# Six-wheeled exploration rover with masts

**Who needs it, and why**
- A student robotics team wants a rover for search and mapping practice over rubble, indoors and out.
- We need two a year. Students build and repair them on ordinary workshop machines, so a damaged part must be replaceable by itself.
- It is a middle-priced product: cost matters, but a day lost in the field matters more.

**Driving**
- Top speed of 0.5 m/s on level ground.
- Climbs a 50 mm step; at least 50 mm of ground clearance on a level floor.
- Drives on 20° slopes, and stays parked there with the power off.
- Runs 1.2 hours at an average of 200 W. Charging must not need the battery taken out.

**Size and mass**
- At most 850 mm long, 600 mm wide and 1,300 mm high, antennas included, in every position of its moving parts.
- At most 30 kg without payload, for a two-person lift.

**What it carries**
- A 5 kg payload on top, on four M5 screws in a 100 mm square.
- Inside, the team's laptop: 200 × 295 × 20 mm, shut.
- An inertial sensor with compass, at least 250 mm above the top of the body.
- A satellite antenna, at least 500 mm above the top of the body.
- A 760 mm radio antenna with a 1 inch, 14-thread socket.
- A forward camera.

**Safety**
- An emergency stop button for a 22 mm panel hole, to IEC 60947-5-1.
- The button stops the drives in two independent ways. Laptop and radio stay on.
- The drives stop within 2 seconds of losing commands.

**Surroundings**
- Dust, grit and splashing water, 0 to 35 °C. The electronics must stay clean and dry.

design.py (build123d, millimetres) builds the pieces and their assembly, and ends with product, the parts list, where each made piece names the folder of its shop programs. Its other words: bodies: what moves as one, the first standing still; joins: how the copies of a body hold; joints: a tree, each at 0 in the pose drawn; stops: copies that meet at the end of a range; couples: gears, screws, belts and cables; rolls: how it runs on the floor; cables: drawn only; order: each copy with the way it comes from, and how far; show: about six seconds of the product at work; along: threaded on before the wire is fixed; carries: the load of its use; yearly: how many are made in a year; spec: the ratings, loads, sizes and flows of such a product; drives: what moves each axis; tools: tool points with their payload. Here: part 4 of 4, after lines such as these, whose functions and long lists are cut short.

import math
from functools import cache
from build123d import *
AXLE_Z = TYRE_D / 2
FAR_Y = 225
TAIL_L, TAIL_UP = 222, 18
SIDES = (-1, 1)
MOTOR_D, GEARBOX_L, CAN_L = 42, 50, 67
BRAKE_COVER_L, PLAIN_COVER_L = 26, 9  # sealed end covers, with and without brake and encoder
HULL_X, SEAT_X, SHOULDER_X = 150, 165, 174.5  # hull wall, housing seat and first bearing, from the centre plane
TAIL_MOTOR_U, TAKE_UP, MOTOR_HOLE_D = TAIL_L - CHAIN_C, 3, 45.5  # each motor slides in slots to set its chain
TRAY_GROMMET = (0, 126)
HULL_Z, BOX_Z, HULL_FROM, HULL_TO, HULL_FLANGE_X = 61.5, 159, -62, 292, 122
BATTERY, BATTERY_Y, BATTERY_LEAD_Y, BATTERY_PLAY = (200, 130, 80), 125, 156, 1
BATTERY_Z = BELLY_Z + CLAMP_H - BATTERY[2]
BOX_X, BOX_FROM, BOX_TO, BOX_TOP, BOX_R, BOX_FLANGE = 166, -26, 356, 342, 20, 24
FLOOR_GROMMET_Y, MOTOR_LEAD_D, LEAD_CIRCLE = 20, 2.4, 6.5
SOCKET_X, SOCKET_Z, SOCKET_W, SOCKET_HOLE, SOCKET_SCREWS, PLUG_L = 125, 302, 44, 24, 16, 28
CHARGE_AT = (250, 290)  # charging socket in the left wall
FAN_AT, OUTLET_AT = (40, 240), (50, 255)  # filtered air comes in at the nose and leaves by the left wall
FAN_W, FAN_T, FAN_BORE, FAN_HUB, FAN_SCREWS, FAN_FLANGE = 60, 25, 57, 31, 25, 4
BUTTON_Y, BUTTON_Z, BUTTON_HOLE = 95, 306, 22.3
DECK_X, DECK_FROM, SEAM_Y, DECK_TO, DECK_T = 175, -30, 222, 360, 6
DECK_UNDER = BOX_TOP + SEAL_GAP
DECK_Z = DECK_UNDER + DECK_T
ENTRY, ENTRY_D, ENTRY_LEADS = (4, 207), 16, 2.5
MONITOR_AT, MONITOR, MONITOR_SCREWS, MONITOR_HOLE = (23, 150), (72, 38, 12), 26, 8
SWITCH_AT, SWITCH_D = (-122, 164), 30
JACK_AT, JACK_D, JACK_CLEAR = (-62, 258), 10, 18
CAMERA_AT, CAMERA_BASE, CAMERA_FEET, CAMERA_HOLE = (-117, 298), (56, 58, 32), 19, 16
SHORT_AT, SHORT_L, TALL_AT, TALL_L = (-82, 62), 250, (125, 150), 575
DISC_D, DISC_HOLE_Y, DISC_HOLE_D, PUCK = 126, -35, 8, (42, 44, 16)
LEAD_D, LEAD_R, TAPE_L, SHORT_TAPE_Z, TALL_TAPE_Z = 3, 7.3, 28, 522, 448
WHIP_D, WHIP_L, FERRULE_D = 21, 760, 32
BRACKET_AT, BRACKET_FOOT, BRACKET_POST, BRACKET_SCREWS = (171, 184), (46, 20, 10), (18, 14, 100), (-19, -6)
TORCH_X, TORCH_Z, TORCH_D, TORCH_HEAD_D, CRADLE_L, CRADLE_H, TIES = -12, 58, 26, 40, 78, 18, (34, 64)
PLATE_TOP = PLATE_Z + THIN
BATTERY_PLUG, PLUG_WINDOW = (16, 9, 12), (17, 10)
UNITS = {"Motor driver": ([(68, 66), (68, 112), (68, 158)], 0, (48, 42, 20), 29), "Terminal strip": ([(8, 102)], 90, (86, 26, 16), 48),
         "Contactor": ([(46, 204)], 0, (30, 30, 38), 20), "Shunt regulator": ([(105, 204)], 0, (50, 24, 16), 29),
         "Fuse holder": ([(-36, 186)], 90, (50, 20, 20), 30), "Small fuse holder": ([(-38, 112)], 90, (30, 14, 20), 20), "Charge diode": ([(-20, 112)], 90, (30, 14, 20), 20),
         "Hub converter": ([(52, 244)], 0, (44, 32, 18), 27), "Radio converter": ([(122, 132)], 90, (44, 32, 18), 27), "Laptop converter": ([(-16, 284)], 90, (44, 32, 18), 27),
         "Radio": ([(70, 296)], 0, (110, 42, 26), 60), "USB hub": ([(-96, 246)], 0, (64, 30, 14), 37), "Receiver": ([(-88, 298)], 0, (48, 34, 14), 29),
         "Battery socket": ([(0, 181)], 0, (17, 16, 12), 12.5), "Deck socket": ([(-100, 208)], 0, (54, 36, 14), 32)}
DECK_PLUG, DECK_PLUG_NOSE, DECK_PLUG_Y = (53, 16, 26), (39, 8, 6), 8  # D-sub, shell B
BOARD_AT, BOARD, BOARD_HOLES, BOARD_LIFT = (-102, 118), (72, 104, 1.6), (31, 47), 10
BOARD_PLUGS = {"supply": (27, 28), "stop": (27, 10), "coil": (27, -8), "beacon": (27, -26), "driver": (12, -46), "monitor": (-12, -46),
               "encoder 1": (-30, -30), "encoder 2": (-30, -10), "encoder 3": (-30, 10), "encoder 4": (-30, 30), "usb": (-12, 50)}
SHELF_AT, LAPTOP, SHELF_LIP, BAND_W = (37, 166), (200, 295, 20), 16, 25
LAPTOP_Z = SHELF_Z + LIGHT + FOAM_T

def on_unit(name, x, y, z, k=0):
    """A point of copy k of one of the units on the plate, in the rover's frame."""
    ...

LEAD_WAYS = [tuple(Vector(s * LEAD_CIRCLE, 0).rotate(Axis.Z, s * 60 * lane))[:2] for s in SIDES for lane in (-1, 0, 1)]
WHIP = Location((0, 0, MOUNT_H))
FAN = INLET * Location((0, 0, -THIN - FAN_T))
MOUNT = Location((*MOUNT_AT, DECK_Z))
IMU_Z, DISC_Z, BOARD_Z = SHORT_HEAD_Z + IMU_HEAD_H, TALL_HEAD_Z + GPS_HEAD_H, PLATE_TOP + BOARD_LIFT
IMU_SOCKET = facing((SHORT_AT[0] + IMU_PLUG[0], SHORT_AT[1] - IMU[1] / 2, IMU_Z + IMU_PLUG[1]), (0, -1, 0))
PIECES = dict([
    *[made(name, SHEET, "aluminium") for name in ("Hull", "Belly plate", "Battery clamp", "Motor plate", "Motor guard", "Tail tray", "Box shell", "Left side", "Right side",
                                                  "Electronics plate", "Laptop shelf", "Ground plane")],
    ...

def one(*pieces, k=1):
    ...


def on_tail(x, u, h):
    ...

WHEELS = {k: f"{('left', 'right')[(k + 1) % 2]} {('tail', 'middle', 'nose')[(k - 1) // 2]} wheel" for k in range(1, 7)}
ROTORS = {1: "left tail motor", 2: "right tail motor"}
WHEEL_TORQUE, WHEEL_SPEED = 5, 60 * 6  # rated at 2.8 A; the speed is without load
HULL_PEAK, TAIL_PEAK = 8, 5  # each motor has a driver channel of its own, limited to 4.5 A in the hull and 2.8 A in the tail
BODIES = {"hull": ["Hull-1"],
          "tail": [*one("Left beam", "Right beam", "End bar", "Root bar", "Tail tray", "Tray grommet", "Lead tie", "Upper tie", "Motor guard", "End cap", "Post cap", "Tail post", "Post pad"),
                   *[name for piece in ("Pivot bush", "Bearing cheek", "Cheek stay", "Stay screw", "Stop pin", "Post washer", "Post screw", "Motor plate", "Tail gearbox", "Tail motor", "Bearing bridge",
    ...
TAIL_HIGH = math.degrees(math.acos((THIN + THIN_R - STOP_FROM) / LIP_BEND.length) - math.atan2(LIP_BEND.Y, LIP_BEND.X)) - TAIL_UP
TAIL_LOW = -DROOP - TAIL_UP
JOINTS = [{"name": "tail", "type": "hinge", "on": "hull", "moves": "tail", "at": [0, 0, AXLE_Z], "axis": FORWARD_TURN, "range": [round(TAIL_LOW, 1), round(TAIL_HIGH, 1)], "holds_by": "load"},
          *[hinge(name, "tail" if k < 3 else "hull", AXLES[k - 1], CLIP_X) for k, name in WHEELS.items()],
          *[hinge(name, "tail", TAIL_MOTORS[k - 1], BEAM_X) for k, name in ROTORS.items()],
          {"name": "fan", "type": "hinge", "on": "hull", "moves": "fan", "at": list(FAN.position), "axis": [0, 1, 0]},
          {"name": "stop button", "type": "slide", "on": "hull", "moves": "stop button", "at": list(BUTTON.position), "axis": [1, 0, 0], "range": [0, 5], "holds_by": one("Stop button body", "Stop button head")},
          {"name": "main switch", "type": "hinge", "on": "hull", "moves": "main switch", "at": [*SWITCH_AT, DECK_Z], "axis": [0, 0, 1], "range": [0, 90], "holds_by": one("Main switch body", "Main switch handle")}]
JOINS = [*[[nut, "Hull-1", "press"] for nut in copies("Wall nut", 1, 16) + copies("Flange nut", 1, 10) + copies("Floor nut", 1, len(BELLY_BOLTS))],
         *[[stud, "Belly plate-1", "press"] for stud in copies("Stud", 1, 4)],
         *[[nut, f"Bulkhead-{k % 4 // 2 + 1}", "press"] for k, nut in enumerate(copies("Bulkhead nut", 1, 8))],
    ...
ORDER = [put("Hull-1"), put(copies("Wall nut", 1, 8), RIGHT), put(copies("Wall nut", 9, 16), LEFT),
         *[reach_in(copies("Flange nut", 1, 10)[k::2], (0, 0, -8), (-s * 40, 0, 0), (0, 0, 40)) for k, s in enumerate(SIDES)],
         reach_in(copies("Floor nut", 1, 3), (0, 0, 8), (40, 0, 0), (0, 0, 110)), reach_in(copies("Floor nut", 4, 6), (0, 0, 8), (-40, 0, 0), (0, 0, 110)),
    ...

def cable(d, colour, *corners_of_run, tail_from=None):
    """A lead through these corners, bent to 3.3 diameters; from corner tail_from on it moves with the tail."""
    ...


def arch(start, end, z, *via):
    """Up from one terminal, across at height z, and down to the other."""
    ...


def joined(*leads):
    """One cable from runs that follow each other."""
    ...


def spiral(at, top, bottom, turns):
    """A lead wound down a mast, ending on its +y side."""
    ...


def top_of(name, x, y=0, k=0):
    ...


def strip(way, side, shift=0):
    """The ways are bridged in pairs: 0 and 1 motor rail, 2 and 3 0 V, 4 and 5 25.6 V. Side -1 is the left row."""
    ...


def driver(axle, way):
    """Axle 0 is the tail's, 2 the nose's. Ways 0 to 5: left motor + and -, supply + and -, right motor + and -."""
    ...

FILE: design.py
def board(plug, pole=0):
    """Poles are counted in half pitches from the plug's middle."""
    return (BOARD_AT[0] + BOARD_PLUGS[plug][0], BOARD_AT[1] + BOARD_PLUGS[plug][1] + 1.25 * pole, BOARD_Z + BOARD[2])


def deck_socket(way):
    """Ways 0 to 4: monitor, switch out, coax, switch in, inertial sensor."""
    return top_of("Deck socket", 10 * (way - 2), -10)


def down_to(end, z):
    return [(*end[:2], z), end]


LOW, MID, HIGH, UNDER_DECK = PLATE_TOP + 42, PLATE_TOP + 58, PLATE_TOP + 78, BOX_TOP - 16
USB_PORT = (*board("usb")[:2], BOARD_Z + 8)
LAPTOP_PORTS = [(SHELF_AT[0] + x, SHELF_AT[1] - LAPTOP[1] / 2, LAPTOP_Z + 7) for x in (-80, -60, -40)]
HARNESS = (-84, 170, UNDER_DECK)  # where the hatch's leads gather in one sleeve
HARNESS_END = on_unit("Deck socket", 0, DECK_PLUG_Y, UNITS["Deck socket"][2][2] + DECK_PLUG[2])


def motor_leads(k):
    """The power pair of wheel k and the six-core lead of its encoder and brake, up through the grommet above its motor."""
    s, nose, leads = SIDES[(k + 1) % 2], k > 4, []
    ends = (("grey", board(f"encoder {k - 2}"), LOW), ("black", driver(1 + nose, 3 + 2 * s), MID - 5), ("red", driver(1 + nose, 2 + 2 * s), MID))
    for lane, ((colour, end, height), (x, y)) in enumerate(zip(ends, LEAD_WAYS[3 * (s > 0):])):
        start, y = (s * (HULL_X - GEARBOX_L - CAN_L - BRAKE_COVER_L + 5 * (lane + 1)), FAR_Y * nose), y + (FAR_Y if nose else FLOOR_GROMMET_Y)
        leads.append(cable(MOTOR_LEAD_D, colour, (*start, AXLE_Z + MOTOR_D / 2 - 0.2), (*start, AXLE_Z + 30), (x, y, BOX_Z - 11), (x, y, height), *down_to(end, height)))
    return leads


def battery_lead(colour, s):
    """Long enough to let the battery down before its plug is pulled."""
    x, (_, y, z) = s * 4, on_unit("Battery socket", 0, 0, -BATTERY_PLUG[2])
    top = BATTERY_Z + BATTERY[2] + 3
    return cable(4, colour, (x, BATTERY_LEAD_Y, top), (x, BATTERY_LEAD_Y, top + 16), (s * 100, 140, top + 16), (s * 100, y, z - 15), (x, y, z - 15), (x, y, z))


def socket_lead(d, colour, s, pole, height, via, end):
    """From one pole of a panel socket into the box."""
    x, z, y = s * SOCKET_X + 5 * pole[0], SOCKET_Z + 5 * pole[1], 2 + 3 * pole[1]
    return cable(d, colour, (x, BOX_FROM + 12, z), (x, y, z), (x, y, height), (*via, height), *down_to(end, height))


def tail_lead(colour, s, tag, *run):
    """One flying lead of a tail motor: from its bullet plug, through the wrap and the tray's grommet, into the motor's cover."""
    x, u = s * 2.4, TRAY_GROMMET[1] + tag * 2.4
    inside = (x, u, math.sqrt((MOTOR_D / 2 - 0.5) ** 2 - (u - TAIL_MOTOR_U) ** 2))
    slack = [(-46 + 4 * s + 2 * tag, -86 + 2 * tag, 240), (-46 + 3 * s - 2 * tag, -94 + 2 * tag, 190 + 3 * s), (-24 + 2 * s, -122 + 3 * tag, 186 + 2 * s)]
    return cable(3, colour, *run, *slack, on_tail(x - 13, u + 4, 69), on_tail(x, u, 56), on_tail(*inside), tail_from=len(run) + len(slack))


PLUG_Y = BOX_FROM - PLUG_L
WRAP = (24, -82, 301), (-31, -82, 274)
SPLICES = {"left +": (-80, -72, 289), "left -": (-90, -72, 261), "right +": (84, -72, 317), "right -": (68, -76, 298)}
TORCH_LEAD = (BRACKET_AT[0] + TORCH_X - 6, BRACKET_AT[1] + BRACKET_POST[1], DECK_Z + TORCH_Z)

TEST_LEADS = ((-136, PLUG_Y, 308), (-171, -76, 286), (-176, -79, 283)), ((114, PLUG_Y, 291), (127, -72, 261), (129, -75, 257))
IMU_END = tuple((IMU_SOCKET * Location((0, 0, 34))).position)
WHIP_PORT = tuple((MOUNT * WHIP * Location((FERRULE_D / 2, 0, 36))).position)
SHORT_LEAD, TALL_LEAD = (SHORT_AT[0], SHORT_AT[1] + LEAD_R), (TALL_AT[0], TALL_AT[1] + LEAD_R)

# Rails
#   25.6 V, 30 A: battery -> plug -> 30 A fuse -> deck plug -> main switch -> terminal strip (4 mm2). All loads at their limits take 23.6 A for the motors and 5 A for the rest.
#   Charging, 10 A: socket -> diode with its fuse -> the 30 A fuse. It charges with the rover off, and the diode keeps the socket dead.
#   Motor rail, 25.6 V: strip -> contactor -> strip -> three drivers (2.5 mm2). The shunt regulator holds it under 30 V when the motors brake into a full battery.
#   25.6 V, 7.5 A: strip -> small fuse -> control board and three converters (1 mm2).
#   19 V, 3 A: laptop converter -> laptop, which is set to start when this supply comes and to shut down, on its own cells, when it goes.
#   5 V, 3 A: hub converter -> USB hub -> control board's USB, GNSS receiver, inertial sensor, camera.  12 V, 2 A: radio converter -> radio, fan. These and the 19 V are two-core leads.
#   5 V, 0.5 A: made on the control board for its controller and the four encoders.
# Stop circuit
#   The button's first NC contact feeds the contactor's coil (J2, J3); its second feeds the four brakes and the drivers' enable input (J5). Either alone stops the drives.
#   The board drops coil and brakes after a stop or 1 s without commands, and takes them up again only at the operator's reset.
#   It charges the motor rail through 33 ohm before it closes the contactor, and won't start if the rail stayed up with the contactor off.
#   Without power the brakes hold 4 x 6 N m at the wheels; the rover with its payload needs 10 N m on 20 degrees.
# Loads
#   Each motor has its own channel, current limit and 1 mm2 pair: driver 1 the tail's (2.8 A, through the panel plugs), 2 the middle's and 3 the nose's (4.5 A).
#     The drivers report each current, and the board cuts a motor that has stood at its limit for 3 s.
#   Four encoders and brakes <-> board, J7 to J10. Drivers' serial line <-> board, J5. Beacon and torch <- board, J4, through the panel plugs. Battery monitor <- deck plug <- board, J6.
CABLES = [
    battery_lead("red", -1), battery_lead("black", 1),
    cable(4, "red", *arch(top_of("Battery socket", -4), top_of("Fuse holder", 17), LOW)),
    cable(4, "black", *arch(top_of("Battery socket", 4), strip(3, -1), LOW)),
    cable(4, "red", *arch(top_of("Fuse holder", -17, 4), deck_socket(3), MID)),
    cable(4, "red", *arch(deck_socket(1), strip(5, -1), MID + 6, (-60, 150))),
    *[cable(3, colour, (12 - BOX_X, CHARGE_AT[0] + 5 * s, CHARGE_AT[1]), (-128, CHARGE_AT[0] + 5 * s, CHARGE_AT[1]), (-128, CHARGE_AT[0] + 5 * s, HIGH + 2 * s), (-56, 240 + 5 * s, HIGH + 2 * s),
            *down_to(end, HIGH + 2 * s)) for s, colour, end in ((-1, "red", top_of("Charge diode", -10)), (1, "black", strip(3, -1, 4)))],
    cable(3, "red", *arch(top_of("Charge diode", 10), top_of("Fuse holder", -17, -4), LOW)),
    cable(4, "red", *arch(strip(5, 1), top_of("Contactor", -9, -9), MID + 6)),
    cable(4, "red", *arch(top_of("Contactor", 9, -9), strip(1, 1), HIGH)),
    *[cable(3, colour, *arch(strip(way, 1, 4 * (axle - 1)), driver(axle, end), height)) for axle in range(3) for colour, way, end, height in (("red", 0, 2, LOW + 4), ("black", 2, 3, LOW - 2))],
    cable(2.4, "red", *arch(top_of("Contactor", 9, -3), top_of("Shunt regulator", -18, 6), MID)),
    cable(2.4, "black", *arch(top_of("Shunt regulator", -18, -6), strip(3, 1), LOW + 8)),
    *[lead for k in range(3, 7) for lead in motor_leads(k)],
    *[socket_lead(3, colour, s, (k, 1), MID + 3 * k, (s * 60 + 2 * k, 30), driver(0, way + 2 * s)) for s in SIDES for k, way, colour in ((-1, 2, "yellow"), (1, 3, "blue"))],
    *[socket_lead(1.8, colour, s, (pole, -1), MID + 8 + 2 * pole, (-75 + 2 * s, 30), board("beacon", pole)) for colour, s, pole in (("red", 1, -1), ("black", 1, 1), ("black", -1, 1))],
    *[cable(1.8, colour, (39 - BOX_X, BUTTON_Y + s * 13, z), (39 - BOX_X, BUTTON_Y + s * out, z), (39 - BOX_X, BUTTON_Y + s * out, MID + 8), *down_to(board("stop", pole + s), MID + 8))
      for s in SIDES for colour, z, out, pole in (("orange", BUTTON_Z - 5, 30, -2), ("brown", BUTTON_Z + 5, 36, 2))],
    *[cable(1.8, "orange", *arch(board("coil", pole), top_of("Contactor", *end), HIGH + 6)) for pole, end in ((-2, (-6, 9)), (0, (6, 9)), (2, (12, -6)))],
    cable(2.4, "red", *arch(strip(4, -1), top_of("Small fuse holder", 10), LOW - 6)),
    cable(2.4, "red", *arch(top_of("Small fuse holder", -10, 3), board("supply", -1), LOW - 4)),
    cable(2.4, "black", *arch(strip(2, -1), board("supply", 1), LOW - 8)),
    *[cable(2.4, colour, *arch(start, top_of("Hub converter", -17, s * 5), MID + 10 - 2 * s)) for s, colour, start in ((-1, "red", top_of("Small fuse holder", -10, -3)), (1, "black", strip(2, -1, 4)))],
    *[cable(2.4, colour, *arch(top_of("Hub converter", -17, s * y), top_of(unit, -17, -s * 8), LOW + 8 - 2 * s)) for s, colour in ((-1, "red"), (1, "black")) for unit, y in (("Radio converter", 9), ("Laptop converter", 13))],
    cable(3, "grey", *arch(board("driver"), top_of("Motor driver", -21, -16), LOW + 8, (-40, 84))),
    *[cable(3, "grey", *arch(top_of("Motor driver", -21, -10, k), top_of("Motor driver", -21, -16, k + 1), LOW - 8)) for k in (0, 1)],
    cable(3.5, "grey", *arch(top_of("Hub converter", 17), top_of("USB hub", 26), MID)),
    cable(3.5, "grey", *arch(top_of("Radio converter", 17, 6), top_of("Radio", 20), LOW + 6)),
    *[cable(1.2, colour, (FAN_AT[0] + FAN_W / 2 - 0.5, y, FAN_AT[1]), (100, y, FAN_AT[1]), *down_to(top_of("Radio converter", 17, s * 2 - 6), FAN_AT[1]))
      for s, colour in ((-1, "red"), (1, "black")) for y in [FAN.position.Y + 2 + 0.6 * s]],
    cable(3.5, "black", top_of("USB hub", -26), (*top_of("USB hub", -26)[:2], MID), (-134, 226, MID), (USB_PORT[0], USB_PORT[1] + 14, MID), (USB_PORT[0], USB_PORT[1] + 14, USB_PORT[2]), USB_PORT),
    cable(3.5, "black", *arch(top_of("USB hub", 13), top_of("Receiver", -14), LOW)),
    *[cable(d, colour, port, (port[0], 0, port[2]), (port[0], 0, HIGH + 3), *[(*p, HIGH + 3) for p in via], *down_to(end, HIGH + 3))
      for port, (d, colour, via, end) in zip(LAPTOP_PORTS, ((3.5, "black", [(-24, 60)], top_of("USB hub", 20, -8)), (4.5, "blue", [], top_of("Radio", -10)), (3.5, "grey", [], top_of("Laptop converter", 17))))],
    cable(2.4, "black", *arch(deck_socket(0), board("monitor"), LOW + 4)),
    cable(LEAD_D, "black", *arch(deck_socket(2), top_of("Receiver", 14), LOW + 8, (-62, 198))),
    cable(LEAD_D, "black", *arch(deck_socket(4), top_of("USB hub", 4, -7), LOW + 4, (-58, 214))),
    # The hatch's leads end in one plug, with a loop that lets it be lifted 300 mm or laid beside the box. The nose deck's two are unplugged through the open hatch.
    cable(10, "black", HARNESS, (HARNESS[0], -4, UNDER_DECK), (HARNESS[0], -4, HIGH - 2), (*HARNESS_END[:2], HIGH - 2), HARNESS_END),
    *[cable(4, "red", (x, SWITCH_AT[1], DECK_Z - 50), (x, SWITCH_AT[1], 280), (HARNESS[0] + 2 * s, 208 - 3 * s, 280), (HARNESS[0] + 2 * s, 208 - 3 * s, UNDER_DECK), HARNESS)
      for s in SIDES for x in [SWITCH_AT[0] + 7 * s]],
    cable(2.4, "black", (*MONITOR_AT, DECK_Z), (*MONITOR_AT, UNDER_DECK), (-60, 196, UNDER_DECK), (HARNESS[0], 196, UNDER_DECK), HARNESS),
    cable(3, "black", (*CAMERA_AT, DECK_Z + CAMERA_BASE[2]), (*CAMERA_AT, 310), (-138, 230, 310), (-138, 230, 275), (-104, 310, 275), (-104, 310, MID), *down_to(top_of("USB hub", -13, 7), MID)),
    cable(2.4, "brown", (*JACK_AT, DECK_UNDER - 8), (*JACK_AT, UNDER_DECK - 4), (-76, 228, UNDER_DECK - 4), (-76, 228, 290), (-76, 320, 290), (-76, 320, MID), *down_to(top_of("Radio", -45), MID)),
    cable(4, "white", WHIP_PORT, (-143, 116, 444), (-146, 160, 402), (-160, 222, 358), (-140, JACK_AT[1] - 4, 358), (-108, JACK_AT[1], DECK_Z + 15), (JACK_AT[0] - 24, JACK_AT[1], DECK_Z + 15)),
    joined(cable(LEAD_D, "black", IMU_END, (IMU_END[0], -10, IMU_END[2]), (-104, -22, 641), (-120, -16, 624), (-125, 8, 602), (-114, 44, 584), (-99, 71, 572), (*SHORT_LEAD, 558), (*SHORT_LEAD, SHORT_TAPE_Z - 3)),
           spiral(SHORT_AT, SHORT_TAPE_Z - 3, 448, 1),
           cable(LEAD_D, "black", (*SHORT_LEAD, 449), (*SHORT_LEAD, 448), (SHORT_AT[0] + 2, SHORT_AT[1] + 22, 410), (-66, 112, DECK_Z + 3), (-30, 186, DECK_Z + 3), (ENTRY[0] - 22, ENTRY[1] - 4, DECK_Z + 18),
                 (ENTRY[0] - ENTRY_LEADS, ENTRY[1], DECK_Z + 18), (ENTRY[0] - ENTRY_LEADS, ENTRY[1], UNDER_DECK), (HARNESS[0], 200, UNDER_DECK), HARNESS)),
    joined(cable(LEAD_D, "black", (TALL_AT[0], TALL_AT[1] - PUCK[1] / 2, DISC_Z + 13), (TALL_AT[0], TALL_AT[1] + DISC_HOLE_Y, DISC_Z + 13), (TALL_AT[0], TALL_AT[1] + DISC_HOLE_Y, DISC_Z - 10),
                 (103, 132, 925), (108, 167, 914), (136, 166, 902), (TALL_AT[0] + LEAD_R, TALL_AT[1] - 2, 884)),
           spiral(TALL_AT, 882, TALL_TAPE_Z + TAPE_L + 3, 14 / 3),
           cable(LEAD_D, "black", (*TALL_LEAD, TALL_TAPE_Z + TAPE_L + 4), (*TALL_LEAD, TALL_TAPE_Z + TAPE_L + 3), (*TALL_LEAD, 432), (TALL_AT[0] - 2, TALL_AT[1] + 24, 396), (112, 196, DECK_Z + 3), (60, 206, DECK_Z + 3),
                 (ENTRY[0] + 22, ENTRY[1], DECK_Z + 18), (ENTRY[0] + ENTRY_LEADS, ENTRY[1], DECK_Z + 18), (ENTRY[0] + ENTRY_LEADS, ENTRY[1], UNDER_DECK - 3), (HARNESS[0], 203, UNDER_DECK - 3), HARNESS)),
    cable(3, "yellow", (-SOCKET_X - 7, PLUG_Y, SOCKET_Z + 7), (-SOCKET_X - 7, PLUG_Y - 14, SOCKET_Z + 14), (-108, -72, 308), SPLICES["left +"]),
    cable(3, "#4aa0f0", (-SOCKET_X + 2, PLUG_Y, SOCKET_Z + 2), (-SOCKET_X + 2, PLUG_Y - 16, SOCKET_Z + 2), (-124, -72, 276), SPLICES["left -"]),
    cable(3, "yellow", (SOCKET_X - 7, PLUG_Y, SOCKET_Z + 7), (SOCKET_X - 7, PLUG_Y - 16, SOCKET_Z + 16), SPLICES["right +"]),
    cable(3, "#4aa0f0", (SOCKET_X + 7, PLUG_Y, SOCKET_Z + 7), (SOCKET_X + 7, PLUG_Y - 22, SOCKET_Z + 14), (100, -76, 304), SPLICES["right -"]),
    tail_lead("red", -1, 1, SPLICES["left +"], (-36, -82, 270)),
    tail_lead("black", -1, -1, SPLICES["left -"], (-40, -80, 266)),
    tail_lead("red", 1, 1, SPLICES["right +"], (56, -80, 326), *WRAP),
    tail_lead("black", 1, -1, SPLICES["right -"], (WRAP[0][0], WRAP[0][1] - 2, WRAP[0][2] - 2), (WRAP[1][0], WRAP[1][1] - 2, WRAP[1][2] - 2)),
    cable(10, "white", *WRAP),
    cable(3, "black", (-SOCKET_X + 7, PLUG_Y, SOCKET_Z - 7), (-SOCKET_X + 7, PLUG_Y - 13, SOCKET_Z - 7), (-92, -60, 288), (-64, -36, 272), (-36, -35, 282)),
    cable(3, "red", (SOCKET_X + 2, PLUG_Y, SOCKET_Z - 7), (SOCKET_X + 2, PLUG_Y - 14, SOCKET_Z - 7), (101, -64, 272), (68, -40, 270), (36, -35, 282)),
    cable(2, "black", TORCH_LEAD, (TORCH_LEAD[0], 182, TORCH_LEAD[2]), (162, 160, DECK_Z + 3), (160, 118, DECK_Z + 2), (DECK_X + 4, 84, DECK_Z + 3), (DECK_X + 8, 70, 322), (BOX_X + 6, 0, 292),
          (BOX_X + 4, PLUG_Y + 9, SOCKET_Z - 4), (SOCKET_X + 14, PLUG_Y + 9, SOCKET_Z - 4)),
    # A sleeved lead with a free end hangs from each plug
    *[lead for start, end, tip in TEST_LEADS for lead in (cable(6, "black", start, end), cable(4.5, "yellow", end, tip))],
]


def drive_to(distance, seconds):
    """All six wheels roll so far from the start."""
    return {"move": {"roll": distance, **{WHEELS[k]: round(math.degrees(distance / AXLE_Z)) for k in ROTORS}}, "seconds": seconds}


product = {
    "name": "Six-wheeled exploration rover", "yearly": 2, "pieces": PIECES, "bodies": BODIES, "joins": JOINS, "joints": JOINTS,
    "stops": [{"joint": "tail", "at": round(TAIL_HIGH, 1), "between": ["Tail tray-1", "Stop block-1"]}, {"joint": "tail", "at": round(TAIL_LOW, 1), "between": ["Stop pin-1", "Buffer plate-1"]}],
    "couples": [{"follows": ROTORS[k], "drive": WHEELS[k], "between": [f"Sprocket-{k}", f"Sprocket-{k + 2}"], "belt": f"Chain-{k}"} for k in ROTORS],
    "drives": [{"joint": name, "by": one("Tail gearbox", "Tail motor shaft", k=k) if k < 3 else one("Gearbox", "Motor shaft", k=k - 2),
                "rated": WHEEL_TORQUE, "peak": TAIL_PEAK if k < 3 else HULL_PEAK, "speed": WHEEL_SPEED, "brake": k > 2} for k, name in WHEELS.items()],
    "rolls": {"along": [0, 1, 0], "wheels": [[name, f"Tyre-{k}"] for k, name in WHEELS.items() if k > 2]},
    "tools": [{"on": "Hatch-1", "at": [0, 100, DECK_Z], "payload_kg": 5}],
    "carries": [{"on": ["Hatch-1"], "newtons": 50}],
    "cables": CABLES, "order": ORDER,
    "show": [{"move": {"tail": -TAIL_UP}, "seconds": 0.8}, drive_to(900, 2.2), drive_to(300, 1.5), drive_to(700, 1.1), {"move": {"stop button": 5}, "seconds": 0.4}],
    "spec": {"grams": 25200, "volts": 25.6, "watts": 200, "run_hours": 1.2},
}
